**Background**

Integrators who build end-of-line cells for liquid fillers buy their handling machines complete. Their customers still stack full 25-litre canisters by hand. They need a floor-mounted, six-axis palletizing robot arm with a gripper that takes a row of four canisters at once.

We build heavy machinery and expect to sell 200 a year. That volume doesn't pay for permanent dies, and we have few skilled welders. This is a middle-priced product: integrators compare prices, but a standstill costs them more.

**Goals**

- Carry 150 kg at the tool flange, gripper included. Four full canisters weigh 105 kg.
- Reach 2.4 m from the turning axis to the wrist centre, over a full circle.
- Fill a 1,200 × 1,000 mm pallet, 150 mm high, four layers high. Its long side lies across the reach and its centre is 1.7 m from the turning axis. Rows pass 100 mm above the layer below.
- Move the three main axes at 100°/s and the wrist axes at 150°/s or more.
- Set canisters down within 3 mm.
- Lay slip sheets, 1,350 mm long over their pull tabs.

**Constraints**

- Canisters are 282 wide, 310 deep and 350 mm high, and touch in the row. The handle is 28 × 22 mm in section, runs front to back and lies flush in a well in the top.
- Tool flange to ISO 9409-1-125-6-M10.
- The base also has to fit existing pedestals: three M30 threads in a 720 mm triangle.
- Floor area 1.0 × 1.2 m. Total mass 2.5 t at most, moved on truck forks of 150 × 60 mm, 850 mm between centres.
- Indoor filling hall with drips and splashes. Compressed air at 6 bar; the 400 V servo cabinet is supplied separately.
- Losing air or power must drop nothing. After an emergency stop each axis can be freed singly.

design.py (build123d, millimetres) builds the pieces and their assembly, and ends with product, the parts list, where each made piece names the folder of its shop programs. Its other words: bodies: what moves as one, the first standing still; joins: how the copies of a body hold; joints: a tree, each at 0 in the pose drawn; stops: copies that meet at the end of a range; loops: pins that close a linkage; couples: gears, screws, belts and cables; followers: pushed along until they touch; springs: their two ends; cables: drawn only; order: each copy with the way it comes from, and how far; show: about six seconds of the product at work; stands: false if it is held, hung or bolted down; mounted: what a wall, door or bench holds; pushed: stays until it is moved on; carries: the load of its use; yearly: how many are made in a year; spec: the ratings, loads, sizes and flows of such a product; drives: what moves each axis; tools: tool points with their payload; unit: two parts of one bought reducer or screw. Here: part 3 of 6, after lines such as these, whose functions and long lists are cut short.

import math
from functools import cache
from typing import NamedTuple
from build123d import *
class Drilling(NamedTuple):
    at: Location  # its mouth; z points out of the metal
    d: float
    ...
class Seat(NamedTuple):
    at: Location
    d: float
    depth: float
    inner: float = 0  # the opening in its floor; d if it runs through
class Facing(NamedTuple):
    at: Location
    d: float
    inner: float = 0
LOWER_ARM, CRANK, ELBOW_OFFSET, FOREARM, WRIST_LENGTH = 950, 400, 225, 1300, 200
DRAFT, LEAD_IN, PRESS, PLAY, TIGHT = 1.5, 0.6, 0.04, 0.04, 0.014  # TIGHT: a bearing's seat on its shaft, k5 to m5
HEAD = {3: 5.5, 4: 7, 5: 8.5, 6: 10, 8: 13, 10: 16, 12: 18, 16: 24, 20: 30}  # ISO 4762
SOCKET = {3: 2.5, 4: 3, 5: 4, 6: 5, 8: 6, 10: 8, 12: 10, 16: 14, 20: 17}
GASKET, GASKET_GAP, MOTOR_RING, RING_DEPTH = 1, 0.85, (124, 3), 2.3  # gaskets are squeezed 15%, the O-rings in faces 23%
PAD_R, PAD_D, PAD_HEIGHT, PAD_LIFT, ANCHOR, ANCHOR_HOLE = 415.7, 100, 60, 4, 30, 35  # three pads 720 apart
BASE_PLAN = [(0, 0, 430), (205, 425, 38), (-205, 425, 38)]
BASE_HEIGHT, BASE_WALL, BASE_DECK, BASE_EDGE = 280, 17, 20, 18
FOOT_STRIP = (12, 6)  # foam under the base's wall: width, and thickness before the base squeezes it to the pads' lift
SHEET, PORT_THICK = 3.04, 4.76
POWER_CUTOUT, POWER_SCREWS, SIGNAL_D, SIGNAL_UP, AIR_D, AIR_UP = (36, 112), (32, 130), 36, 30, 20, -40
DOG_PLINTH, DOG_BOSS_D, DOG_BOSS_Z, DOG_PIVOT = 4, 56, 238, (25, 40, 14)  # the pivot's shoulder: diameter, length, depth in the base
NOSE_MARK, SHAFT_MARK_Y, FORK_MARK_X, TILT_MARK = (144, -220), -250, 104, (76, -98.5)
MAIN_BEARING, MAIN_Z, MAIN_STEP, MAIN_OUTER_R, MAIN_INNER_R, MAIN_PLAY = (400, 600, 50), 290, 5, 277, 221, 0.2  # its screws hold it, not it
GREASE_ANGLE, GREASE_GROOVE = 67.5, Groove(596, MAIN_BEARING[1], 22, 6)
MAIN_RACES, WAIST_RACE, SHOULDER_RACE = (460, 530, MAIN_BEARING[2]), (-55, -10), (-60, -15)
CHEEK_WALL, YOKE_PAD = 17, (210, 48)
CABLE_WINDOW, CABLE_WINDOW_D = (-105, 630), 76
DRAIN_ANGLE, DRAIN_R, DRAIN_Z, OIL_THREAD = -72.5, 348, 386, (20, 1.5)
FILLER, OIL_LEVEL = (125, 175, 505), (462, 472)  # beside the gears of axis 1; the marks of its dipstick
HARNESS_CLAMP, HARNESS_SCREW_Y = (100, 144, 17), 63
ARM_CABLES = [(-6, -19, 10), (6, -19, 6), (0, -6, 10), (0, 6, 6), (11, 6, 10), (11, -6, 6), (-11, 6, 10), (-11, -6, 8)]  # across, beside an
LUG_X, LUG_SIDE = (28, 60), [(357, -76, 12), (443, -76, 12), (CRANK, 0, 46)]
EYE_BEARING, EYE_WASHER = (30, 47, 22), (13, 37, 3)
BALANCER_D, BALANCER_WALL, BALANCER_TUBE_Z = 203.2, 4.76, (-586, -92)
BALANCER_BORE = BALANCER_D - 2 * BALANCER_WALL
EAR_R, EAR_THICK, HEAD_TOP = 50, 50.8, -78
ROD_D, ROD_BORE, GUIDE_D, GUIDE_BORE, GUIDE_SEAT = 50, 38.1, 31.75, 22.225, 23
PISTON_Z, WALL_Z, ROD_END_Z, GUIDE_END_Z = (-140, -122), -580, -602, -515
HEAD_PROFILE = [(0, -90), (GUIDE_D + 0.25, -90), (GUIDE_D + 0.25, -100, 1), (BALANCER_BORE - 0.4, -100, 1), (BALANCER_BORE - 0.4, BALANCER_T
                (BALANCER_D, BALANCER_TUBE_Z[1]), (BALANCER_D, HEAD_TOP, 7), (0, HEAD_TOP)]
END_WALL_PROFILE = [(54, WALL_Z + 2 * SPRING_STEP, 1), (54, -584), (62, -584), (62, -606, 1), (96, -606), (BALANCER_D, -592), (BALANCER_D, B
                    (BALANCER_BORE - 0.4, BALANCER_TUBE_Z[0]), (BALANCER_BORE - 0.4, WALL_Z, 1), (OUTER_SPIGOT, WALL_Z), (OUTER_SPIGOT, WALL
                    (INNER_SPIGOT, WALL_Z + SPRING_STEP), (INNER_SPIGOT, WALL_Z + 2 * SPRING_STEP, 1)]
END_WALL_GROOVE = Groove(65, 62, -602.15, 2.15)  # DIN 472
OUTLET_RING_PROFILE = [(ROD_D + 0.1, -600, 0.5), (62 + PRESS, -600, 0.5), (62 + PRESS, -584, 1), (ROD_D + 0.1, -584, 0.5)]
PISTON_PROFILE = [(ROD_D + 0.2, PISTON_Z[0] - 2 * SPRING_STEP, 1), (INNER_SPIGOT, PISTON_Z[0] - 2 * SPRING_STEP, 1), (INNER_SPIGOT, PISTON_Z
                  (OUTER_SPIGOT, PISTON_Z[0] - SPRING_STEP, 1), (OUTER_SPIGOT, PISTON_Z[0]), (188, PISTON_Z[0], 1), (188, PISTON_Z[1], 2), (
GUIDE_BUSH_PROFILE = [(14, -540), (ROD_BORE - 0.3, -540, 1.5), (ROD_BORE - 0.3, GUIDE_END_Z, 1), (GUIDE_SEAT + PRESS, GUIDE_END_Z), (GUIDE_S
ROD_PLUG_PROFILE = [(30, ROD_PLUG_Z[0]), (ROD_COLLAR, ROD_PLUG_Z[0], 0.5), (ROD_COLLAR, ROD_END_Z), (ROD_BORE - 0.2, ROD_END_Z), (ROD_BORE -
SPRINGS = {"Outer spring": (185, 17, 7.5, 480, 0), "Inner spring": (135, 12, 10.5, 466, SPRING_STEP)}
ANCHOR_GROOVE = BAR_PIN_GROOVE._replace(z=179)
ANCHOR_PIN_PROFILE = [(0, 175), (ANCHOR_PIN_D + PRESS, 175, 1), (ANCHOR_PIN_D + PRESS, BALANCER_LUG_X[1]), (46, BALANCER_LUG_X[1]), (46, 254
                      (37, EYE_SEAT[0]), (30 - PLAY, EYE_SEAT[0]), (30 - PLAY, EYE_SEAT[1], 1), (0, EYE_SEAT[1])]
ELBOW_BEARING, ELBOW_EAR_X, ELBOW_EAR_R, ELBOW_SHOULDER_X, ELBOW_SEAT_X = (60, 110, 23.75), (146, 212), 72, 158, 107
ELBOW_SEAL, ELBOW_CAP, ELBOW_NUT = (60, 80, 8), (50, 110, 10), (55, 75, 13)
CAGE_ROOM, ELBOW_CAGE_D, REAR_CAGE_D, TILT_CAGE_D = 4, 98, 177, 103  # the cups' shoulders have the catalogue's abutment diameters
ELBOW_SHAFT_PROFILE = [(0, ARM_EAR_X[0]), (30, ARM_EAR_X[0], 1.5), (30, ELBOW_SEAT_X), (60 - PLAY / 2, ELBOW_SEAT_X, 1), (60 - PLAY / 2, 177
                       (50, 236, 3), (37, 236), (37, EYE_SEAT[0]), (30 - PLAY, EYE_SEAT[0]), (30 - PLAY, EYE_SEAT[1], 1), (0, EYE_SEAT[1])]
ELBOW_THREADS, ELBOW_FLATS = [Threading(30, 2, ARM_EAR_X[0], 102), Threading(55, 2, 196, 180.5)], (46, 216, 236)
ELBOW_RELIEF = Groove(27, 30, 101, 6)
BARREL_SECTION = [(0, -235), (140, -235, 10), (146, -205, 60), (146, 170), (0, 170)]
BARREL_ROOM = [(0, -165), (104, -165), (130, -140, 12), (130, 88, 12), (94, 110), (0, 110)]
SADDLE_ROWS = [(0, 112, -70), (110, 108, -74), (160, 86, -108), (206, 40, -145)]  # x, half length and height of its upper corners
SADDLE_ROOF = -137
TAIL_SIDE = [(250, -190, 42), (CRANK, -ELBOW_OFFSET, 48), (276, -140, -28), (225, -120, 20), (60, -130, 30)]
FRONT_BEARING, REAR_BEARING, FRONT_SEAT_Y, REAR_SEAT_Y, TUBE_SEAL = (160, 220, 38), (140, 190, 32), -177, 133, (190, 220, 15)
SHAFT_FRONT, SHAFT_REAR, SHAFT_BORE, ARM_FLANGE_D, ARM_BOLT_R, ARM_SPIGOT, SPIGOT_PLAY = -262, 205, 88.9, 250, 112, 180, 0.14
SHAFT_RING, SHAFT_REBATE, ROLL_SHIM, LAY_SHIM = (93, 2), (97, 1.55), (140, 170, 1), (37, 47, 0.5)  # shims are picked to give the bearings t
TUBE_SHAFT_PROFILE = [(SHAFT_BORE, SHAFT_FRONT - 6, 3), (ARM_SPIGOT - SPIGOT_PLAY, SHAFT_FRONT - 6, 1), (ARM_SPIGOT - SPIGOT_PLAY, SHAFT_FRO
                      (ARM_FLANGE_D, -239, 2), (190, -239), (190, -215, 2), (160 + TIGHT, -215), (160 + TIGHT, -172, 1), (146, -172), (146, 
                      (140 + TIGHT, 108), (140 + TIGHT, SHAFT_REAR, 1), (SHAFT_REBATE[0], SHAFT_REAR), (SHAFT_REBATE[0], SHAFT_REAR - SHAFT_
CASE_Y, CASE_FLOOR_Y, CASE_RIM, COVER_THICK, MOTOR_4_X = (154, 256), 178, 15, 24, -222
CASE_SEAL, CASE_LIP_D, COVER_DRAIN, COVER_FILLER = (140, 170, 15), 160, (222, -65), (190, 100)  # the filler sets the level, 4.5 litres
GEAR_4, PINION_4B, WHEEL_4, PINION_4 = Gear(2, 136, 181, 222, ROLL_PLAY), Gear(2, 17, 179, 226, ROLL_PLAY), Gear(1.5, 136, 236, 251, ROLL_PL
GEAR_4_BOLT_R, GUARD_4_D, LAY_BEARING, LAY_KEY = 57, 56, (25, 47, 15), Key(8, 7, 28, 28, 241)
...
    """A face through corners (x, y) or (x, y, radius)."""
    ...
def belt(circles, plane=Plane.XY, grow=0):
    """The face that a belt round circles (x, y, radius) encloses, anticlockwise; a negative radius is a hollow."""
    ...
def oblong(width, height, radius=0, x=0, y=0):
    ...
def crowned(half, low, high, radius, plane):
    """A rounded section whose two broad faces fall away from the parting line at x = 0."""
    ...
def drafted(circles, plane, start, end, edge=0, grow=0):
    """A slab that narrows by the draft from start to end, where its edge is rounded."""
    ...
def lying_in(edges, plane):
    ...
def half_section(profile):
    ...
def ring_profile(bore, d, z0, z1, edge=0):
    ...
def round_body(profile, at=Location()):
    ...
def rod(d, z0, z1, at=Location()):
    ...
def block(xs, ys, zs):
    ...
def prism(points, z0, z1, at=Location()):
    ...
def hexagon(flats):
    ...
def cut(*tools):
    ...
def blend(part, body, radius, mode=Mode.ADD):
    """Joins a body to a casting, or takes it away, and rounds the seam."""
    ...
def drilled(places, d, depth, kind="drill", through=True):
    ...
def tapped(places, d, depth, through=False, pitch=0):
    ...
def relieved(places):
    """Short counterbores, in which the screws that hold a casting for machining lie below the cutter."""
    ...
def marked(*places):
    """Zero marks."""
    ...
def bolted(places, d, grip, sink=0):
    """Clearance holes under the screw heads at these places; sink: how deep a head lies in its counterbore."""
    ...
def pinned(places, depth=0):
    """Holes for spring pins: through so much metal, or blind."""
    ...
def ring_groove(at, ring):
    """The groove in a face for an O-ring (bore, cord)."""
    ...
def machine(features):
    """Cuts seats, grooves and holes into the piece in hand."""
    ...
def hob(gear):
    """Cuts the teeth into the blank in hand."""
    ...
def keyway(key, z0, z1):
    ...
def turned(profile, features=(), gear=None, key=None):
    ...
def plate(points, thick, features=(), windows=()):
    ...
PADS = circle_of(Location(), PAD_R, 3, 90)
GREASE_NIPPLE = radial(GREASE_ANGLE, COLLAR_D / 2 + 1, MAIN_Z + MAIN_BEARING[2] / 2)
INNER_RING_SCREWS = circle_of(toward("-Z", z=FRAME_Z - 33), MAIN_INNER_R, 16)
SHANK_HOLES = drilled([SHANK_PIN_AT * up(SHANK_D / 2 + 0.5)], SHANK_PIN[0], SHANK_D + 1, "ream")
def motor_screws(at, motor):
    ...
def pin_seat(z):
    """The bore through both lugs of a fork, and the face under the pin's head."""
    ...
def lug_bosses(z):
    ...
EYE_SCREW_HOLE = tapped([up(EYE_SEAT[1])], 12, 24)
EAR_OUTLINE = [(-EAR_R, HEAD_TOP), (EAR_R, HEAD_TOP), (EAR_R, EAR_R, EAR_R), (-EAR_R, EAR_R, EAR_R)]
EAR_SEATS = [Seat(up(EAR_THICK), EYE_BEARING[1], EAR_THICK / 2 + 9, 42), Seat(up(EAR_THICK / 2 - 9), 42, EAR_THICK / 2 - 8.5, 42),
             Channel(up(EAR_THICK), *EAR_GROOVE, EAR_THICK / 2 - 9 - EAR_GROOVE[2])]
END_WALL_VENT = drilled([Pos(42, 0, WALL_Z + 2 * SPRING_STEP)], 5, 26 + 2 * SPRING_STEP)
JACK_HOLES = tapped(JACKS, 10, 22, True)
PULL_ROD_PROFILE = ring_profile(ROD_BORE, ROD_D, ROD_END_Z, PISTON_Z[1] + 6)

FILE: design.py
GUIDE_TUBE_Z = (GUIDE_END_Z, HEAD_PROFILE[0][1])
GUIDE_TUBE_HOLES = drilled([toward("-Z", z=GUIDE_END_Z)], GUIDE_SEAT, 28, "ream")


def make_balancer_tube():
    return turned(ring_profile(BALANCER_BORE, BALANCER_D, *BALANCER_TUBE_Z))


def make_balancer_head():
    return turned(HEAD_PROFILE, JACK_HOLES)


def make_balancer_ear():
    return plate(EAR_OUTLINE, EAR_THICK, EAR_SEATS)


def make_end_wall():
    return turned(END_WALL_PROFILE, [END_WALL_GROOVE, *END_WALL_VENT])


def make_outlet_ring():
    return turned(OUTLET_RING_PROFILE)


def make_piston():
    return turned(PISTON_PROFILE)


def make_pull_rod():
    return turned(PULL_ROD_PROFILE)


def make_rod_plug():
    return turned(ROD_PLUG_PROFILE)


def make_guide_tube():
    return turned(ring_profile(GUIDE_BORE, GUIDE_D, *GUIDE_TUBE_Z), GUIDE_TUBE_HOLES)


def make_guide_bush():
    return turned(GUIDE_BUSH_PROFILE)


def coil_spring(d, wire, coils, free, seat):
    return turned(ring_profile(d - 2 * wire, d, 0, SPRING_FITTED - 2 * seat))


def make_outer_spring():
    return coil_spring(*SPRINGS["Outer spring"])


def make_inner_spring():
    return coil_spring(*SPRINGS["Inner spring"])


def make_anchor_pin():
    return turned(ANCHOR_PIN_PROFILE, [ANCHOR_GROOVE, *EYE_SCREW_HOLE])


def make_elbow_shaft():
    flats, start, end = ELBOW_FLATS
    with BuildPart() as shaft:
        revolve(half_section(ELBOW_SHAFT_PROFILE), Axis.Z)
        cut(*[block((s * flats / 2, s * flats), (-flats, flats), (start, end)) for s in SIDES])
        machine([ELBOW_RELIEF, *EYE_SCREW_HOLE])
    return shaft.part


# ================================================================ upper arm and axis 4
BACK = toward("+Y")  # the gear case seen from behind: its x points to the robot's right, its z along axis 4

LAY_R, MOTOR_4_R = centres(GEAR_4, PINION_4B), -MOTOR_4_X
LAY_ANGLE = math.degrees(math.acos((LAY_R ** 2 + MOTOR_4_R ** 2 - centres(WHEEL_4, PINION_4) ** 2) / (2 * LAY_R * MOTOR_4_R)))
LAY = (LAY_R * math.cos(math.radians(LAY_ANGLE)), LAY_R * math.sin(math.radians(LAY_ANGLE)))
LAY_TURN = meshed(GEAR_4, 0, PINION_4B, LAY_ANGLE)
PINION_4_TURN = meshed(WHEEL_4, LAY_TURN, PINION_4, math.degrees(math.atan2(-LAY[1], MOTOR_4_R - LAY[0])))
CASE = [(0, 0, 159), (MOTOR_4_R, 0, 107), (*LAY, 124)]
MOTOR_4_AT = BACK * Pos(MOTOR_4_R, 0, CASE_Y[0]) * FLIP
CASE_FACE, COVER_BACK = CASE_Y[1], CASE_Y[1] + COVER_THICK  # the cover sets the lay bearings' preload, so it lies metal to metal, on anaerobic flange sealant
COVER_SCREWS = [at for (x, y, r), angles in zip(CASE, ((112, 156, 200, 244, 282), (285, 335, 28), (48, 98))) for at in around(Pos(x, y, CASE_Y[1]), r - CASE_RIM / 2 - 1, angles)]
COVER_DOWELS = [around(Pos(x, y, CASE_Y[1]), r - CASE_RIM / 2, [angle])[0] for (x, y, r), angle in zip(CASE, (178, 0))]
COVER_SLOT_AT = Plane(COVER_DOWELS[0].position, COVER_DOWELS[1].position - COVER_DOWELS[0].position, (0, 0, -1)).location  # its x points at the other dowel
COVER_PLUGS = [Pos(*at, COVER_BACK) for at in (COVER_DRAIN, COVER_FILLER)]
HOOD_SCREWS = circle_of(up(COVER_BACK), HOOD_BOLT_R, 4)
HOUSING_TOOLING = [(150, -165), (255, -200), (335, -222)]  # holes that hold it on the machine
NOSE = toward("-Y", y=BARREL_SECTION[0][1])


def blind_seat(at, d, depth):
    """A bearing's pocket whose shoulder touches the outer ring only."""
    return [Seat(at, d, depth), Drilling(at * up(-depth), d - 2 * BEARING_RELIEF, BEARING_RELIEF, "sink")]


def cage_room(at, d, seal_d, seal_depth, opening):
    """Behind the shoulder of a taper roller bearing's cup: room for its cage, then the seat of a seal."""
    return [Seat(at, d, CAGE_ROOM, seal_d), Seat(at * up(-CAGE_ROOM), seal_d, seal_depth, opening)]


HOUSING_SEATS = [Facing(NOSE, 260, FRONT_BEARING[1]), Seat(NOSE, FRONT_BEARING[1], FRONT_SEAT_Y - BARREL_SECTION[0][1], 204),
                 Facing(BACK * up(CASE_FLOOR_Y), 210, REAR_BEARING[1]), Seat(BACK * up(CASE_FLOOR_Y), REAR_BEARING[1], CASE_FLOOR_Y - REAR_SEAT_Y, REAR_CAGE_D),
                 *cage_room(BACK * up(REAR_SEAT_Y), REAR_CAGE_D, CASE_SEAL[1], CASE_SEAL[2], CASE_LIP_D),
                 *blind_seat(BACK * Pos(*LAY, CASE_FLOOR_Y), *LAY_BEARING[1:]), Seat(BACK * Pos(MOTOR_4_R, 0, CASE_FLOOR_Y), MOTOR_4.spigot, 25, MOTOR_4.spigot),
                 Seat(MOTOR_4_AT, MOTOR_4.spigot, 1, MOTOR_4.spigot), ring_groove(MOTOR_4_AT, MOTOR_RING), *pin_seat(-ELBOW_OFFSET)]
HOUSING_HOLES = [*tapped([BACK * at for at in COVER_SCREWS], 6, 16), *drilled([BACK * at for at in COVER_DOWELS], 6, 8, "ream", False),
                 *tapped(motor_screws(MOTOR_4_AT, MOTOR_4), 10, 24, True), *relieved(motor_screws(MOTOR_4_AT, MOTOR_4)),
                 *drilled([side(s, LUG_X[1], y, z) for s in SIDES for y, z in HOUSING_TOOLING], 9, LUG_X[1] - LUG_X[0]), *marked(side(-1, *NOSE_MARK))]
for s in SIDES:
    HOUSING_SEATS += [Facing(side(s, ELBOW_EAR_X[1], 0, -ELBOW_OFFSET), 126, ELBOW_BEARING[1]),
                      Seat(side(s, ELBOW_EAR_X[1], 0, -ELBOW_OFFSET), ELBOW_BEARING[1], ELBOW_EAR_X[1] - ELBOW_SHOULDER_X, ELBOW_CAGE_D),
                      *cage_room(side(s, ELBOW_SHOULDER_X, 0, -ELBOW_OFFSET), ELBOW_CAGE_D, ELBOW_SEAL[1], ELBOW_SEAL[2] + 1, ELBOW_SEAL[1])]


@cache
def housing_outside():
    with BuildPart() as saddle:
        loft([belt([(0, -ELBOW_OFFSET, ELBOW_EAR_R - 4 + (ELBOW_EAR_X[1] - x) / 40), (half, z, 26), (-half, z, 26)], Plane.YZ.offset(x)) for x, half, z in SADDLE_ROWS])
        fillet(lying_in(saddle.edges(), Plane.YZ.offset(SADDLE_ROWS[-1][0])), 7)
        add(round_body([(0, 100), (2 * ELBOW_EAR_R + 6, 100), (2 * ELBOW_EAR_R, ELBOW_EAR_X[1], 3), (0, ELBOW_EAR_X[1])], side(1, 0, 0, -ELBOW_OFFSET) * Rot(0, 0, -90)))
        extrude(outline(oblong(2 * ELBOW_EAR_X[0], 300, 6, 0, SADDLE_ROOF - 150), Plane.XZ), 200, both=True, mode=Mode.SUBTRACT)
    with BuildPart() as housing:
        revolve(outline(BARREL_SECTION, Plane.ZY), Axis.Y)
        blend(housing, drafted(CASE, Plane(BACK), CASE_FACE, CASE_Y[0], 6), 4)
        add([saddle.part, saddle.part.mirror(Plane.YZ)])
        add([drafted(TAIL_SIDE, Plane.YZ, s * LUG_X[0], s * LUG_X[1], 5) for s in SIDES] + lug_bosses(-ELBOW_OFFSET))
    return housing.part


@cache
def housing_room():
    with BuildPart() as room:
        revolve(outline(BARREL_ROOM, Plane.ZY), Axis.Y)
        add([rod(204, SHAFT_FRONT, 0, BACK), rod(CASE_LIP_D, 0, CASE_Y[1], BACK)])
        add(drafted(CASE, Plane(BACK), CASE_Y[1] + 10, CASE_FLOOR_Y, 3, -CASE_RIM))
    return room.part


def make_upper_arm_housing():
    with BuildPart() as housing:
        add(housing_outside())
        cut(housing_room())
        machine(HOUSING_SEATS + HOUSING_HOLES)
    return housing.part


GUARD_SEAL = (60, 80, 8)
STEADY_AT = Pos(MOTOR_4_R, 0, CASE_Y[1])
GEAR_COVER_SEATS = [*blind_seat(Pos(*LAY, CASE_Y[1]) * FLIP, LAY_BEARING[1], LAY_BEARING[2] + LAY_SHIM[2]), *blind_seat(STEADY_AT * FLIP, STEADY_BEARING[1], STEADY_BEARING[2] + 0.5),
                    Seat(up(CASE_Y[1]) * FLIP, GUARD_SEAL[1], 10, 66)]
GEAR_COVER_HOLES = [*bolted(lifted(COVER_SCREWS, 17), 6, 17, 7), *tapped(HOOD_SCREWS, 6, 14), *drilled(COVER_PLUGS, 10.5, COVER_THICK), *tapped(COVER_PLUGS, 12, 12, pitch=1.5),
                    *drilled([COVER_DOWELS[1] * FLIP], 6, 9, "ream", False)]
ARM_BOLT_ANGLES = [a for a in range(0, 360, 30) if a not in (90, 270)]
GEAR_4_BOLT_ANGLES = [round(LAY_ANGLE) + 180 + (k - (GEAR_4_BOLTS - 1) / 2) * GEAR_4_BOLT_STEP for k in range(GEAR_4_BOLTS)]
GEAR_4_SCREWS = around(up(GEAR_4.z1), GEAR_4_BOLT_R, GEAR_4_BOLT_ANGLES)
GEAR_4_HOLES = bolted(GEAR_4_SCREWS, 10, GEAR_4.z1 - SHAFT_REAR)
TUBE_SHAFT_HOLES = [*tapped(around(up(SHAFT_FRONT) * FLIP, ARM_BOLT_R, ARM_BOLT_ANGLES), 12, 23, True), *tapped(around(up(SHAFT_REAR), GEAR_4_BOLT_R, GEAR_4_BOLT_ANGLES), 10, 22),
                    *drilled([Pos(0, -ARM_BOLT_R, SHAFT_FRONT) * FLIP], 10, 10, "ream", False), *marked(radial(0, ARM_FLANGE_D / 2 + 1, SHAFT_MARK_Y))]


def gear_cover_outside():
    return drafted(CASE, Plane.XY, CASE_Y[1], COVER_BACK, 6)


def gear_cover_room():
    return rod(66, CASE_Y[1] - 10, COVER_BACK + 10)


def make_gear_cover():
    width, length, depth = COVER_SLOT
    with BuildPart() as cover:
        add(gear_cover_outside())
        cut(gear_cover_room(), prism(oblong(length, width, width / 2), -depth, 0, COVER_SLOT_AT))
        machine(GEAR_COVER_SEATS + GEAR_COVER_HOLES)
    return cover.part


HOOD_HOLES = bolted(circle_of(up(HOOD_THICK), HOOD_BOLT_R, 4), 6, HOOD_THICK) + drilled([toward("-Y", 0, -HOOD_R - HOOD_THICK, HOOD_HOLE[1])], HOOD_HOLE[0], 8)


def make_cable_hood():
    t = HOOD_THICK
    with BuildPart() as hood:
        revolve(outline([(0, HOOD_HEIGHT), (HOOD_R, HOOD_HEIGHT, HOOD_CORNER), (HOOD_R, 0, HOOD_ROOT + t), (HOOD_FLANGE_R, 0), (HOOD_FLANGE_R, t), (HOOD_R + t, t, HOOD_ROOT),
                         (HOOD_R + t, HOOD_HEIGHT + t, HOOD_CORNER + t), (0, HOOD_HEIGHT + t)], Plane.XZ), Axis.Z)
        machine(HOOD_HOLES)
    return hood.part


def make_hood_gasket():
    return turned(ring_profile(2 * (HOOD_R + HOOD_ROOT + HOOD_THICK), 2 * HOOD_FLANGE_R, 0, BOX_GASKET),
                  bolted(circle_of(up(BOX_GASKET), HOOD_BOLT_R, 4), 6, BOX_GASKET))


def make_tube_shaft():
    return turned(TUBE_SHAFT_PROFILE, TUBE_SHAFT_HOLES)


def make_roll_gear():
    return turned(GEAR_4_PROFILE, GEAR_4_HOLES, GEAR_4)


def make_lay_shaft():
    return turned(LAY_SHAFT_PROFILE, gear=PINION_4B, key=LAY_KEY)


def make_lay_wheel():
    with BuildPart() as wheel:
        revolve(half_section(WHEEL_4_PROFILE), Axis.Z)
        hob(WHEEL_4)
        cut(keyway(LAY_KEY, PINION_4B.z1, CASE_Y[1]))
    return wheel.part


def make_roll_pinion():
    return turned(PINION_4_PROFILE, SHANK_HOLES, PINION_4)


def make_rear_cable_tube():
    return turned(GUARD_4_PROFILE)


# ================================================================ forearm and hose guide
FOREARM_ENDS = [toward("+Y", y=SHAFT_FRONT), toward("-Y", y=ARM_FRONT)]
FOREARM_SCREWS = [at for end in FOREARM_ENDS for at in around(end * up(-FOREARM_GRIP) * FLIP, ARM_BOLT_R, ARM_BOLT_ANGLES)]
FOREARM_DOWELS = [end * Pos(0, -ARM_BOLT_R) for end in FOREARM_ENDS]
OUTLETS = [toward("-X", OUTLET_X, y) for y in OUTLET_Y]
BRACKET_SCREWS = [Pos(0, y, RIDGE_TOP) for y in BRACKET_BOLTS_Y]
BRACKET_TOP, BRACKET_HOLE, BRACKET_REAR_HOLE = GUIDE_Z + 28, HOSE_GUIDE_D + 0.4, LINE_BUSH[1] + 0.4
FOREARM_SEATS = [f for end in FOREARM_ENDS for f in (Facing(end, ARM_FLANGE_D, ARM_SPIGOT), Seat(end, ARM_SPIGOT, 8, FOREARM_BORE))]
FOREARM_HELD = [at for end in FOREARM_ENDS for at in circle_of(end, FOREARM_TOOLING_R, 4)]
FOREARM_HOLES = [*relieved(FOREARM_HELD), *drilled(FOREARM_HELD, 9, FOREARM_GRIP + 5), *bolted([at for end in FOREARM_ENDS for at in around(end, ARM_BOLT_R, ARM_BOLT_ANGLES)], 12, FOREARM_GRIP),
                 *drilled(FOREARM_DOWELS, 10, 11, "ream", False), *tapped(OUTLETS, 16, 21, True, 1.5), *tapped(BRACKET_SCREWS, 10, 20)]


@cache
def forearm_outside():
    x = RIDGE_HALF - 10
    with BuildPart() as arm:
        revolve(outline(FOREARM_SECTION, Plane.XY), Axis.Y)
        blend(arm, drafted([(-x, RIDGE_Y[0], 10), (x, RIDGE_Y[0], 10), (x, RIDGE_Y[1], 10), (-x, RIDGE_Y[1], 10)], Plane.XY, 70, RIDGE_TOP, 7), 3)
        blend(arm, drafted([(y, 0, 20) for y in OUTLET_Y], Plane.YZ, -80, OUTLET_X, 3), 5)
    return arm.part


def forearm_room():
    return rod(FOREARM_BORE, ARM_FRONT - 10, SHAFT_FRONT + 10, BACK)


def head_seats(end):
    return around(end * up(-FOREARM_GRIP), HEAD_SEAT_R, ARM_BOLT_ANGLES)


def make_forearm():
    with BuildPart() as arm:
        add(forearm_outside())
        cut(forearm_room(), *[rod(HEAD_SEAT_D, -10, 0, at) for end in FOREARM_ENDS for at in head_seats(end)])
        machine(FOREARM_SEATS + FOREARM_HOLES)
    return arm.part


def make_hose_bracket():
    (front, rear), t = BRACKET_Y, SHEET
    with BuildPart() as bracket:
        extrude(outline([(front, BRACKET_TOP), (front, RIDGE_TOP, BRACKET_BEND + t), (rear, RIDGE_TOP, BRACKET_BEND + t), (rear, BRACKET_TOP), (rear - t, BRACKET_TOP),
                         (rear - t, RIDGE_TOP + t, BRACKET_BEND), (front + t, RIDGE_TOP + t, BRACKET_BEND), (front + t, BRACKET_TOP)], Plane.YZ), BRACKET_WIDTH / 2, both=True)
        machine(bolted(lifted(BRACKET_SCREWS, t), 10, t) + drilled([toward("-Y", 0, front, GUIDE_Z)], BRACKET_HOLE, t) + drilled([toward("+Y", 0, rear, GUIDE_Z)], BRACKET_REAR_HOLE, t))
    return bracket.part


def make_hose_guide():
    return turned(ring_profile(HOSE_GUIDE_D - 2 * HOSE_GUIDE_WALL, HOSE_GUIDE_D, *HOSE_GUIDE_Y))


def make_hose_sleeve():
    return turned(SLEEVE_PROFILE, SLEEVE_GROOVES)


def make_hose_grommet():
    return turned(CUFF_PROFILE, [CUFF_RELIEF])


def make_hose_spring():
    d, wire, *_ = HOSE_SPRING
    return turned(ring_profile(d - 2 * wire, d, 0, HOSE_SPRING_FITTED))


GUIDE_COLLAR_PROFILE = ring_profile(HOSE_GUIDE_D + 0.25, GUIDE_COLLAR[0], -GUIDE_COLLAR[1], 0, 1)


def make_guide_collar():
    return turned(GUIDE_COLLAR_PROFILE)


# ================================================================ wrist
IDLER_RISE, IDLER_FALL = (math.degrees(math.asin(IDLER_UP / centres(IDLER_5, gear))) for gear in (GEAR_5, PINION_5))
IDLER_Y = IDLER_UP / math.tan(math.radians(IDLER_RISE))
PINION_5_Y = IDLER_Y + IDLER_UP / math.tan(math.radians(IDLER_FALL))
IDLER_PIN_AT, ECCENTRIC = side(-1, 0, IDLER_Y, IDLER_UP), Pos(IDLER_THROW, 0)
IDLER_SEAT = IDLER_PIN_AT * ECCENTRIC * up(FORK_FLOOR_X)
SIGHT_AT, SIGHT_SCREWS = Pos(*SIGHT) * Rot(0, -45, 0), [Pos(0, s * SIGHT_SCREW_Y) for s in SIDES]
GEARBOX_AT = BACK * up(GEARBOX_SEAT_Y)
GEARBOX_SCREWS = circle_of(Location(), GEARBOX_BOLT_R, 8)
WRIST_COVER_SCREWS = [at for (x, y, r), angles in zip(FORK_SIDE, ((90, 150, 210, 270), (90, 270), (35, 325))) for at in around(Pos(x, y), r - FORK_RIM / 2 - 1.5, angles)]
WRIST_RIMS = [side(-1, FORK_X[1]) * Rot(0, 0, 180), side(1, FORK_X[1])]
WRIST_COVERS = lifted(WRIST_RIMS, GASKET_GAP)
WRIST_PLUG, WRIST_BLANKS = Pos(34, 0, WRIST_COVER_HEIGHT), [side(-1, FORK_FLOOR_X, y, z) for y, z in WRIST_TOOLING]
WRIST_SEATS = [Seat(BACK * up(WRIST_BACK + 6), GEARBOX_RECESS, WRIST_BACK + 6 - GEARBOX_SEAT_Y, GEARBOX_BODY), Seat(GEARBOX_AT, GEARBOX_BODY, 26, GEARBOX_BODY),
               Facing(IDLER_SEAT, 100), Seat(IDLER_SEAT, IDLER_FOOT, FORK_FLOOR_X - IDLER_PIN_X[0]),
               Facing(side(-1, FORK_FLOOR_X, PINION_5_Y), 80, NEEDLE_BEARING[1]), Seat(side(-1, FORK_FLOOR_X, PINION_5_Y), NEEDLE_BEARING[1], NEEDLE_BEARING[2], PINION_SEAL[1]),
               Seat(side(-1, FORK_FLOOR_X - NEEDLE_BEARING[2], PINION_5_Y), *PINION_SEAL[1:], PINION_SEAL[0] + 4)]
WRIST_HOLES = [*tapped(around(BACK * up(WRIST_BACK), ARM_BOLT_R, ARM_BOLT_ANGLES), 12, 23), *drilled([BACK * Pos(0, -ARM_BOLT_R, WRIST_BACK)], 10, 10, "ream", False),
               *drilled([side(s, FORK_FLOOR_X, y, z) for s in SIDES for y, z in WRIST_TOOLING], 9, FORK_FLOOR_X - 10), *tapped(WRIST_BLANKS, 12, 13, pitch=1.5),
               *tapped([GEARBOX_AT * at for at in GEARBOX_SCREWS], 5, 13), *tapped([rim * at for rim in WRIST_RIMS for at in WRIST_COVER_SCREWS], 6, 14),
               *tapped([IDLER_PIN_AT * ECCENTRIC * up(IDLER_PIN_X[0])], 16, IDLER_PIN_X[0] - FORK_X[0], True),
               *drilled([SIGHT_AT], SIGHT_D, 40), *tapped([SIGHT_AT * at for at in SIGHT_SCREWS], 4, 9), *marked(Pos(FORK_MARK_X, 0, FORK_SIDE[0][2] + 1))]
for s in SIDES:
    WRIST_SEATS += [Facing(side(s, FORK_FLOOR_X), 130, TILT_BEARING[1]), Seat(side(s, FORK_FLOOR_X), TILT_BEARING[1], FORK_FLOOR_X - TILT_SHOULDER_X, TILT_CAGE_D),
                    *cage_room(side(s, TILT_SHOULDER_X), TILT_CAGE_D, TILT_SEAL[1], TILT_SEAL[2] + 1, TILT_SEAL[1])]


def cable_way():
    """The way past the axis 5 gearbox for the leads of axis 6."""
    return prism(oblong(36, 30, 6, 17 - GEARBOX_RECESS / 2), 360, GEARBOX_SEAT_Y + 5, BACK)


def fork_cheek(sign):
    with BuildPart() as body:
        add(drafted(FORK_SIDE, Plane.YZ, sign * FORK_X[0], sign * FORK_X[1]))
        fillet(lying_in(body.edges(), Plane.YZ.offset(sign * FORK_X[0])), FORK_EDGE)
    return body.part


@cache
def wrist_outside():
    with BuildPart() as wrist:
        loft([crowned(*row, Plane(BACK).offset(y)) for y, *row in WRIST_ROWS])
        fillet(lying_in(wrist.edges(), Plane(BACK).offset(WRIST_ROWS[0][0])), WRIST_BROW)
        blend(wrist, round_body([(0, 375), (200, 375), (ARM_FLANGE_D, 388, 3), (ARM_FLANGE_D, WRIST_BACK), (ARM_SPIGOT - SPIGOT_PLAY, WRIST_BACK),
                                 (ARM_SPIGOT - SPIGOT_PLAY, WRIST_BACK + 6, LEAD_IN), (0, WRIST_BACK + 6)], BACK), 6)
        blend(wrist, [fork_cheek(s) for s in SIDES], 6)
        add(prism(oblong(SIGHT_COVER[0] + 4, SIGHT_COVER[1] + 4, 6), -SIGHT_PAD, 0, SIGHT_AT))
    return wrist.part


@cache
def wrist_room():
    with BuildPart() as room:
        loft([crowned(*row, Plane(BACK).offset(y)) for y, *row in WRIST_ROOM_ROWS])
        add([rod(GEARBOX_BODY - 8, 360, WRIST_BACK + 20, BACK), cable_way()])
        add([drafted(FORK_SIDE, Plane.YZ, s * (FORK_X[1] + 10), s * FORK_FLOOR_X, 3, -FORK_RIM - 1) for s in SIDES])
        cut(rod(*PINION_BOSS, FORK_X[0] + 8, side(-1, 0, PINION_5_Y)))
        add([rod(d, 70, FORK_X[1], side(s, 0, PINION_5_Y)) for s, d in zip(SIDES, (PINION_SEAL[0] + 4, WRIST_WINDOW))])
    return room.part


def make_wrist_fork():
    with BuildPart() as wrist:
        add(wrist_outside())
        cut(wrist_room())
        machine(WRIST_SEATS + WRIST_HOLES)
    return wrist.part


def make_sight_cover():
    return plate(oblong(*SIGHT_COVER, 4), SHEET, bolted(lifted(SIGHT_SCREWS, SHEET), 4, SHEET))


def make_sight_gasket():
    return plate(oblong(*SIGHT_COVER, 4), BOX_GASKET,
                 bolted(lifted(SIGHT_SCREWS, BOX_GASKET), 4, BOX_GASKET) + drilled([up(BOX_GASKET)], SIGHT_D, BOX_GASKET))


WRIST_COVER_HOLES = bolted(lifted(WRIST_COVER_SCREWS, 9), 6, 9, WRIST_COVER_HEIGHT - 9) + tapped([WRIST_PLUG], 12, WRIST_COVER_WALL, True, 1.5)


def wrist_cover_outside():
    return drafted(FORK_SIDE, Plane.XY, 0, WRIST_COVER_HEIGHT, WRIST_COVER_EDGE, -1.3)


def wrist_cover_room():
    return drafted(FORK_SIDE, Plane.XY, -10, WRIST_COVER_HEIGHT - WRIST_COVER_WALL, 3, -FORK_RIM - 2)


def make_wrist_cover():
    with BuildPart() as cover:
        add(wrist_cover_outside())
        cut(wrist_cover_room())
        machine(WRIST_COVER_HOLES)
    return cover.part


def make_wrist_gasket():
    with BuildPart() as gasket:
        extrude(belt(FORK_SIDE, grow=-1.3), GASKET, dir=(0, 0, 1))
        extrude(belt(FORK_SIDE, grow=-FORK_RIM - 2), GASKET, dir=(0, 0, 1), mode=Mode.SUBTRACT)
        machine(bolted(lifted(WRIST_COVER_SCREWS, GASKET), 6, GASKET))
    return gasket.part


TRUNNION_SCREWS = circle_of(up(TRUNNION_SCREW_X), TRUNNION_BOLT_R, 4)
TILT_GEAR_SCREWS, TILT_PIN = circle_of(up(GEAR_5_SCREW_X), GEAR_5_BOLT_R, 6, 0)[1:], Pos(GEAR_5_BOLT_R, 0, TRUNNION_X)
TILT_GEAR_HOLES = bolted(TILT_GEAR_SCREWS, 16, GEAR_5_SCREW_X - TRUNNION_X) + pinned([TILT_PIN * FLIP])
TRUNNION_HOLES = bolted(TRUNNION_SCREWS, 10, TRUNNION_SCREW_X - TRUNNION_X, TRUNNION_END - TRUNNION_SCREW_X)
UNDER_TILT = toward("-Z", z=TILT_Z[0])
CAP_SCREWS = circle_of(up(TILT_Z[1] + 8), REDUCER_6_BOLT_R, 4)
CAP_HOLES = bolted(CAP_SCREWS, 6, 8, 12)
TILT_SEATS = [Facing(UNDER_TILT, 2 * TILT_HALF - 1, REDUCER_6[1]), Seat(UNDER_TILT, REDUCER_6[1], 25, REDUCER_6[1]), Facing(up(TILT_Z[1]), 2 * TILT_HALF - 1, 2 * GEAR_5_WALL_X)]
TILT_HOLES = [*tapped(circle_of(UNDER_TILT, REDUCER_6_BOLT_R, 8) + lifted(CAP_SCREWS, -8), 6, 15), *drilled([side(1, TRUNNION_X)], TRUNNION_BORE, 23),
              *tapped(circle_of(side(1, TRUNNION_X), TRUNNION_BOLT_R, 4), 10, TRUNNION_X - TILT_ROOM_HALF, True), *pinned([side(-1, 0) * TILT_PIN]),
              *tapped([side(-1, TRUNNION_X - GEAR_5_SCREW_X) * at for at in TILT_GEAR_SCREWS], 16, TRUNNION_X - GEAR_5_WALL_X, True),
              *marked(toward("-Y", *TILT_MARK), radial(-90, TILT_R + 1, TILT_Z[0] + 8))]
for s in SIDES:
    TILT_SEATS += [Facing(side(s, TILT_HALF), 110), Seat(side(s, TILT_HALF), TILT_BEARING[0], TILT_HALF - TRUNNION_X)]
DISC_SCREWS = circle_of(toward("-Z", z=16), DISC_BOLT_R, DISC_BOLTS)
TOOL_DOWEL, DISC_DOWEL = Pos(TOOL_BOLT_R, 0, 0), Pos(DISC_DOWEL_R, 0, DISC_THICK)
DISC_HOLES = [*bolted(DISC_SCREWS, 8, 8, 8), *tapped(circle_of(FLIP, TOOL_BOLT_R, 6), 10, DISC_THICK, True), *drilled([TOOL_DOWEL * FLIP, DISC_DOWEL], 10, 10, "ream", False),
              *marked(radial(-90, 81, DISC_THICK / 2))]
IDLER_PIN_HOLES = [*bolted([ECCENTRIC * up(IDLER_SCREW_X)], 16, IDLER_SCREW_X - IDLER_PIN_X[0], IDLER_PIN_X[1] - IDLER_SCREW_X),
                   *drilled(circle_of(ECCENTRIC * up(IDLER_PIN_X[1]), 20, 2), 6, 8, through=False)]  # for a pin spanner
PINION_5_HOLES = tapped([up(PINION_END) * FLIP], 10, 23)


def make_tilt_gear():
    return turned(GEAR_5_PROFILE, TILT_GEAR_HOLES, GEAR_5)


def make_hollow_trunnion():
    return turned(TRUNNION_PROFILE, TRUNNION_HOLES)

def make_idler():
    return turned(IDLER_PROFILE, gear=IDLER_5)


def make_idler_pin():
    with BuildPart() as pin:
        revolve(half_section(IDLER_PIN_PROFILE), Axis.Z)
        add(round_body(IDLER_FOOT_PROFILE, ECCENTRIC))
        machine([IDLER_GROOVE, *IDLER_PIN_HOLES])
    return pin.part


def make_tilt_pinion():
    return turned(PINION_5_PROFILE, PINION_5_HOLES, gear=PINION_5, key=PINION_5_KEY)


@cache
def tilt_outside():
    with BuildPart() as tilt:
        add(rod(2 * TILT_R, *TILT_Z, Rot(0, 0, 90)))
        add([round_body([(0, 30), (TILT_DISC_D - 50, 30), (TILT_DISC_D - 4, 62, 6), (TILT_DISC_D - 6, TILT_HALF, 4), (0, TILT_HALF)], side(s, 0)) for s in SIDES])
        cut(*[block((s * TILT_HALF, s * 100), (-50, 50), (-200, 200)) for s in SIDES])
    return tilt.part


@cache
def tilt_room():
    with BuildPart() as room:
        add(rod(REDUCER_6[1] + 2, TILT_Z[0] + 24, TILT_Z[1] + 10))
        cut(*[block((s * x, s * 100), (-80, 80), (MOTOR_6_Z + 20, 200)) for s, x in zip(SIDES, (GEAR_5_WALL_X, TILT_ROOM_HALF))])
    return room.part


def make_tilt_housing():
    with BuildPart() as tilt:
        add(tilt_outside())
        cut(tilt_room())
        machine(TILT_SEATS + TILT_HOLES)
    return tilt.part


def make_tilt_cap():
    return turned(CAP_PROFILE, CAP_HOLES)


def make_cap_gasket():
    return turned(ring_profile(REDUCER_6[1] + 2, 2 * TILT_HALF - 1, 0, GASKET), bolted(circle_of(up(GASKET), REDUCER_6_BOLT_R, 4), 6, GASKET))


def make_tool_disc():
    return turned(DISC_PROFILE, DISC_HOLES)


# ================================================================ gripper
STATIONS_X = [(k - 1.5) * CANISTER_PITCH for k in range(4)]
STATIONS = [TOOL * Pos(x, 0, 0) for x in STATIONS_X]
TOOL_SCREWS = circle_of(toward("-Z", z=RAIL_TOP), TOOL_BOLT_R, 6)
TOP_SCREWS = [Pos(x, y) for y in RAIL_Y for x in TOP_BOLTS_X if y != RAIL_Y[2] or x < 0]
UNIT_SCREWS = [Pos(x + s * apart / 2, y) for (x, y), apart in ((VALVES_AT, VALVE_SCREWS), (JUNCTION_AT, JUNCTION_SCREWS)) for s in SIDES]
UNIT_SCREWS += [Pos(*SWIVEL_AT) * Pos(0, s * SWIVEL_SCREWS / 2) for s in SIDES]
STATION_SCREWS = [Pos(x, y) for y in RAIL_Y[:2] for x in STATION_BOLTS_X]
SLIDE_SCREWS = [Pos(x, SLIDE_Y + s * SLIDE_BOLT_Y) for x in SLIDE_BOLTS_X for s in SIDES]
SLIDE_Z = RAIL_BOTTOM + SLIDE_HEIGHT / 2
HOOK_X, HOOK_FLOOR, HOOK_TOP = HANDLE[0] / 2 + HOOK_PAD[2] - PAD_SQUEEZE, CANISTER_TOP - HANDLE[1], RAIL_BOTTOM + SLIDE_HEIGHT - 2
HOOK_SCREWS = [side(1, HOOK_X + HOOK_THICK, SLIDE_Y + s * HOOK_BOLT_Y, SLIDE_Z) for s in SIDES]
END_PLATES = [toward("+X", -RAIL_LENGTH / 2 - PLATE), toward("+X", RAIL_LENGTH / 2)]
SUCKER_BLOCKS = [side(s, RAIL_LENGTH / 2 + PLATE, SUCKER_Y, SUCKER_Z) for s in SIDES]
SUCKER_SCREWS = [Pos(s * 22, 0, SUCKER_BLOCK[0]) for s in SIDES]
SUCKER_AT = toward("+Y", 0, SUCKER_BLOCK[2] / 2, SUCKER_BLOCK[0] / 2)
ADAPTER_HOLES = bolted(circle_of(Location(), TOOL_BOLT_R, 6), 10, ADAPTER_THICK) + drilled([TOOL_DOWEL], 10, ADAPTER_THICK, "ream")
TOP_HOLES = [*bolted(circle_of(up(TOP_THICK), TOOL_BOLT_R, 6), 10, TOP_THICK), *bolted(lifted(TOP_SCREWS, TOP_THICK), 8, TOP_THICK),
             *tapped(lifted(UNIT_SCREWS, TOP_THICK), 6, TOP_THICK, True), *drilled([up(TOP_THICK)], ADAPTER_PILOT[0], TOP_THICK, "ream"), *drilled([TOOL_DOWEL * up(TOP_THICK)], 10, TOP_THICK, "ream"),
             *drilled([Pos(STATIONS_X[2] + SLIDE_PORTS_X[0], SLIDE_Y - SLIDE_WIDTH / 2 - PORT_ELBOW, TOP_THICK)], 20, TOP_THICK)]
RAIL_HOLES = [*tapped([Pos(x, 0, RAIL_TOP) for x in TOP_BOLTS_X], 8, 20), *tapped([toward("-Z", x + dx, 0, RAIL_BOTTOM) for x in STATIONS_X for dx in STATION_BOLTS_X], 8, 20),
              *tapped([side(s, RAIL_LENGTH / 2, 0, z) for s in SIDES for z in END_BOLTS_Z], 8, 20)]
END_HOLES = bolted([Pos(y, z, PLATE) for y in RAIL_Y for z in END_BOLTS_Z], 8, PLATE) + tapped([Pos(SUCKER_Y + at.position.X, SUCKER_Z, PLATE) for at in SUCKER_SCREWS], 6, PLATE, True)
STATION_HOLES = [*bolted(lifted(STATION_SCREWS, PLATE), 8, PLATE), *tapped(lifted(SLIDE_SCREWS[:2], PLATE), 6, PLATE, True), *bolted(lifted(SLIDE_SCREWS[2:], PLATE), 6, PLATE),
                 *tapped([Pos(*SENSOR_AT, PLATE)], SENSOR_D, PLATE, True, 1)]
JAW_HOLES = tapped([Pos(0, -CANISTER_Y, JAW[1]) * at for at in SLIDE_SCREWS[2:]], 6, 18)
SUCKER_BLOCK_HOLES = bolted(SUCKER_SCREWS, 6, SUCKER_BLOCK[0]) + tapped([SUCKER_AT], SUCKER_D, SUCKER_BLOCK[2], True, 1.5)


def make_tool_adapter():
    return turned(ADAPTER_PROFILE, ADAPTER_HOLES)


def make_top_plate():
    return plate(TOP_OUTLINE, TOP_THICK, TOP_HOLES)


def make_rail():
    with BuildPart() as rail:
        extrude(outline(oblong(*RAIL, 0, 0, (RAIL_TOP + RAIL_BOTTOM) / 2), Plane.YZ), RAIL_LENGTH / 2, both=True)
        machine(RAIL_HOLES)
    return rail.part


END_CUTOUTS = [oblong(width, height, 12, y, z) for y, z, width, height in END_WINDOWS]


def make_end_plate():
    return plate(END_OUTLINE, PLATE, END_HOLES, END_CUTOUTS)


def make_station_plate():
    return plate(STATION_OUTLINE, PLATE, STATION_HOLES)


def make_handle_stop():
    back, face = JAW_NOSE - JAW[0], -HANDLE[0] / 2
    with BuildPart() as stop:
        extrude(outline([(back, 0), (face - JAW_LEAD_IN, 0), (face, JAW_LEAD_IN), (face, JAW_STEP), (JAW_NOSE, JAW_STEP), (JAW_NOSE, JAW[1]), (back, JAW[1])], Plane.XZ),
                HOOK_WIDTH / 2, both=True)
        machine(JAW_HOLES)
    return stop.part


def make_sucker_block():
    return plate(oblong(*SUCKER_BLOCK[1:]), SUCKER_BLOCK[0], SUCKER_BLOCK_HOLES)


def make_hook():
    t = HOOK_THICK
    with BuildPart() as hook:
        extrude(outline([(HOOK_TIP, HOOK_FLOOR - t), (HOOK_X + t, HOOK_FLOOR - t, HOOK_BEND + t), (HOOK_X + t, HOOK_TOP), (HOOK_X, HOOK_TOP), (HOOK_X, HOOK_FLOOR, HOOK_BEND),
                         (HOOK_TIP, HOOK_FLOOR)], Plane.XZ.offset(-CANISTER_Y)), HOOK_WIDTH / 2, both=True)
        machine(bolted(HOOK_SCREWS, 6, t))
    return hook.part


def make_hook_pad():
    return plate(oblong(*HOOK_PAD[:2], 2), HOOK_PAD[2])


# ================================================================ bought parts
@cache
def cap_screw(d, length):
    with BuildPart() as screw:
        revolve(half_section([(0, -length), (d, -length, min(0.6, 0.12 * d)), (d, 0), (HEAD[d], 0), (HEAD[d], d, d / 10), (0, d)]), Axis.Z)
        cut(prism(hexagon(SOCKET[d]), 0.45 * d, d))
    return screw.part


def set_screw(d, length):
    with BuildPart() as screw:
        revolve(half_section([(0, -length), (d, -length, 0.6), (d, 0), (0, 0)]), Axis.Z)
        cut(prism(hexagon(d / 2), -0.6 * d, 0))
    return screw.part


def hexagon_part(profile, *hexagons):
    """A turned part with hexagons (across flats, from, to) on it."""
    with BuildPart() as piece:
        revolve(half_section(profile), Axis.Z)
        add([prism(hexagon(flats), z0, z1) for flats, z0, z1 in hexagons])
        if profile[0][0]:
            cut(rod(profile[0][0], -300, 300))
    return piece.part


def anchor_bolt():
    return hexagon_part([(0, -90), (ANCHOR, -90, 2), (ANCHOR, 0), (56, 0), (56, 4), (0, 4)], (46, 4, 22.7))


def foot_strip(start):
    """The foam strip under the base's wall from the pad at that angle to the next one, as it sits."""
    inset = (BASE_WALL - FOOT_STRIP[0]) / 2
    sector = [(0, 0), *[(at.position.X, at.position.Y) for at in around(Location(), 700, (start, start + 60, start + 120))]]
    with BuildPart() as strip:
        extrude(belt(BASE_PLAN, grow=-inset), PAD_LIFT, dir=(0, 0, 1))
        extrude(belt(BASE_PLAN, grow=inset - BASE_WALL), PAD_LIFT, dir=(0, 0, 1), mode=Mode.SUBTRACT)
        add(prism(sector, -1, PAD_LIFT + 1), mode=Mode.INTERSECT)
        cut(*[rod(PAD_D + 1, -1, PAD_LIFT + 1, pad) for pad in PADS])
    return strip.part


def dog_pivot():
    d, length, _ = DOG_PIVOT
    with BuildPart() as screw:
        revolve(half_section([(0, -27), (20, -27, 1), (20, 0), (d - PLAY, 0), (d - PLAY, length), (36, length), (36, length + 16, 2), (0, length + 16)]), Axis.Z)
        cut(prism(hexagon(12), length + 8, length + 16))
    return screw.part


def grease_nipple():
    return hexagon_part([(2, -6), (10, -6, 0.6), (10, 0), (7, 4), (4.5, 7), (6.5, 8.5), (4, 10.5), (2, 10.5)], (11, 0, 3))


def drain_plug():
    """Its taper seals in the thread, so the boss keeps its cast face."""
    return hexagon_part([(0, -10), (OIL_THREAD[0], -10, 1), (OIL_THREAD[0], 0), (0, 0)], (17, 0, 8))


def dipstick():
    low, high = (z - FILLER[2] for z in OIL_LEVEL)
    return hexagon_part([(0, low - 15), (5, low - 15, 1), (5, low), (4, low), (4, high), (5, high), (5, -14), (OIL_THREAD[0], -14, 1), (OIL_THREAD[0], 0), (27, 0), (27, 2),
                         (16, 2), (16, 13), (30, 13), (30, 24, 3), (0, 24)], (24, 2, 10))


LUG_BARREL = Pos(10, 0, 15)


def cable_lug():
    with BuildPart() as lug:
        extrude(belt([(0, 0, 7.5), (LUG_BARREL.position.X, 0, 2.9)]), 1, dir=(0, 0, 1))
        add(rod(5.6, -14, 0, LUG_BARREL))
        cut(rod(8.4, 0, 1))
    return lug.part


def cable_gland(d):
    return hexagon_part([(d - 6, -SHEET - 7), (d, -SHEET - 7), (d, 0), (d + 2, 0), (d + 2, 24, 3), (d - 6, 24)], (d + 4, 0, 5), (d + 4, 9, 19))


def cable_holes(cables, z0, z1):
    return [Drilling(Pos(x, y, z1), d, z1 - z0, through=True) for x, y, d in cables]


def cable_insert(d, zs, cables):
    return turned(ring_profile(0, d, *zs, 1), cable_holes(cables, *zs))


def box_grommet():
    d = CABLE_WINDOW_D
    return turned([(0, -CHEEK_WALL), (d + 0.4, -CHEEK_WALL, 1), (d + 0.4, 0), (d + 6, 0), (d + 6, 3, 1), (0, 3)], cable_holes(BOX_CABLES, -CHEEK_WALL, 3))


def harness_clamp():
    *size, thick = HARNESS_CLAMP
    return plate(oblong(*size, 8), thick, cable_holes(ARM_CABLES, 0, thick) + bolted([Pos(0, s * HARNESS_SCREW_Y, thick) for s in SIDES], 6, thick))


def line_bush():
    (bore, d, length), (flange, thick) = LINE_BUSH, LINE_BUSH_FLANGE
    return turned([(bore, 0, 1), (flange, 0), (flange, thick), (d, thick), (d, length, 0.5), (bore, length, 1)])


def ear_cap():
    d = EYE_BEARING[1] + 0.3
    return turned([(0, 3), (40, 3), (43, 0), (43, -8), (d, -8, 0.5), (d, 0), (54, 0), (54, 2), (46, 5), (0, 5)])


PLUG_OUTLET = radial(PLUG_TURN, 0, PLUG_BARREL_Z)


def motor_plug():
    low, high = MOTOR_PLUG_Z
    with BuildPart() as plug:
        revolve(half_section([(MOTOR_SOCKET, low), (28, low, 1), (28, 3, 1), (24, 3), (24, high, 1), (0, high), (0, 0), (MOTOR_SOCKET, 0)]), Axis.Z)
        add(round_body(ring_profile(0, 20, 0, PLUG_BARREL[1], 2), PLUG_OUTLET))
        cut(rod(10.2, *PLUG_BARREL, PLUG_OUTLET))
    return plug.part


def hood_grommet():
    """As it sits, bent to the hood's wall."""
    (d, z), inside, outside = HOOD_HOLE, 2 * HOOD_R, 2 * (HOOD_R + HOOD_THICK)
    at = toward("-Y", z=z)
    with BuildPart() as grommet:
        add(round_body(ring_profile(d - 8, d + 6, HOOD_R - 20, HOOD_R + 20), at))
        add(round_body(ring_profile(inside - 6, outside + 6, 0, HOOD_HEIGHT)), mode=Mode.INTERSECT)
        cut(round_body(ring_profile(inside, outside, 0, HOOD_HEIGHT)) - rod(d, 0, outside, at))
    return grommet.part


def washer(bore, d, thick):
    return turned(ring_profile(bore, d, 0, thick))


def shim(size):
    return washer(size[0] + 0.1, size[1] - 0.1, size[2])


def panel_nut(d):
    return plate(hexagon(round(1.2 * d + 0.4)), 4, drilled([up(4)], d, 4))


def outlet_gland():
    return hexagon_part([(10.2, -8), (16, -8), (16, 0), (18, 0), (18, 24, 3), (10.2, 24)], (20, 0, 4), (20, 8, 18))


def signal_socket():
    return turned([(0, -22), (SIGNAL_D, -22), (SIGNAL_D, 0), (48, 0), (48, 4, 1), (40, 4), (40, 26, 1), (34, 26), (34, 10), (0, 10)])


def air_inlet():
    return hexagon_part([(8, -24), (AIR_D, -24), (AIR_D, 22, 1), (8, 22)], (26, 0, 8))


def power_socket():
    with BuildPart() as socket:
        extrude(outline(oblong(44, 142, 4)), 5)
        extrude(outline(oblong(40, 118, 6)), 28)
        extrude(outline(oblong(POWER_CUTOUT[0] - 2, POWER_CUTOUT[1] - 2, 3)), -22)
        cut(prism(oblong(34, 110, 4), 14, 28))
        machine(bolted(corners(up(5), POWER_SCREWS), 4, 5))
    return socket.part


def push_button():
    return turned([(0, -26), (10, -26), (10, -12), (BUTTON_D, -12), (BUTTON_D, 0), (17, 0), (17, 7), (13, 7), (13, 2), (9, 2), (9, 5), (0, 5)])


def standoff():
    with BuildPart() as post:
        extrude(outline(hexagon(5.5)), STANDOFF)
        add(rod(3, -6, 0))
        cut(rod(3, STANDOFF - 6, STANDOFF))
    return post.part


def bearing_ring(size, outer, z=0):
    """One ring of a sealed bearing; the rolling elements are a band on the inner one."""
    bore, d, width = size
    land, lip, race, a, b = bore + 0.3 * (d - bore), bore + 0.62 * (d - bore), bore + 0.78 * (d - bore), 0.22 * width, 0.78 * width
    if outer:
        return [(lip, 0), (d, 0, 0.5), (d, width, 0.5), (lip, width), (lip, b + 0.03), (race + 0.06, b + 0.03), (race + 0.06, a - 0.03), (lip, a - 0.03)]
    return [(bore, z, 0.5), (land, z), (land, a), (race, a), (race, b), (land, b), (land, width + z), (bore, width + z, 0.5)]


def outer_ring(size):
    return turned(bearing_ring(size, True))


def inner_ring(size):
    return turned(bearing_ring(size, False))


def taper_cup(size):
    bore, d, width = size
    return turned([(bore + 0.55 * (d - bore), 0), (d, 0, 1), (d, 0.8 * width), (bore + 0.87 * (d - bore), 0.8 * width)])


def taper_cone(size):
    bore, d, width = size
    rise = d - bore
    return turned([(bore, 0, 0.5), (bore + 0.25 * rise, 0), (bore + 0.25 * rise, 0.2 * width), (bore + 0.59 * rise - 0.06, 0.1 * width),
                   (bore + 0.83 * rise - 0.06, 0.7 * width), (bore + 0.45 * rise, 0.82 * width), (bore + 0.45 * rise, width), (bore, width, 1)])


def main_bearing_outer():
    return turned(bearing_ring(MAIN_RACES, True)[:1] + ring_profile(0, MAIN_BEARING[1], 0, MAIN_BEARING[2], 1)[1:3] + bearing_ring(MAIN_RACES, True)[3:],
                  [GREASE_GROOVE, *drilled([up(-MAIN_Z) * GREASE_NIPPLE], 4, 76), *tapped(circle_of(FLIP, MAIN_OUTER_R, 16), 16, 42)])


def main_bearing_inner():
    top = MAIN_BEARING[2] + MAIN_STEP
    return turned([(MAIN_BEARING[0], MAIN_STEP, 1), *bearing_ring(MAIN_RACES, False, MAIN_STEP)[1:-1], (MAIN_BEARING[0], top, 1)],
                  bolted([up(-MAIN_Z) * at for at in INNER_RING_SCREWS], 16, 33, 17))
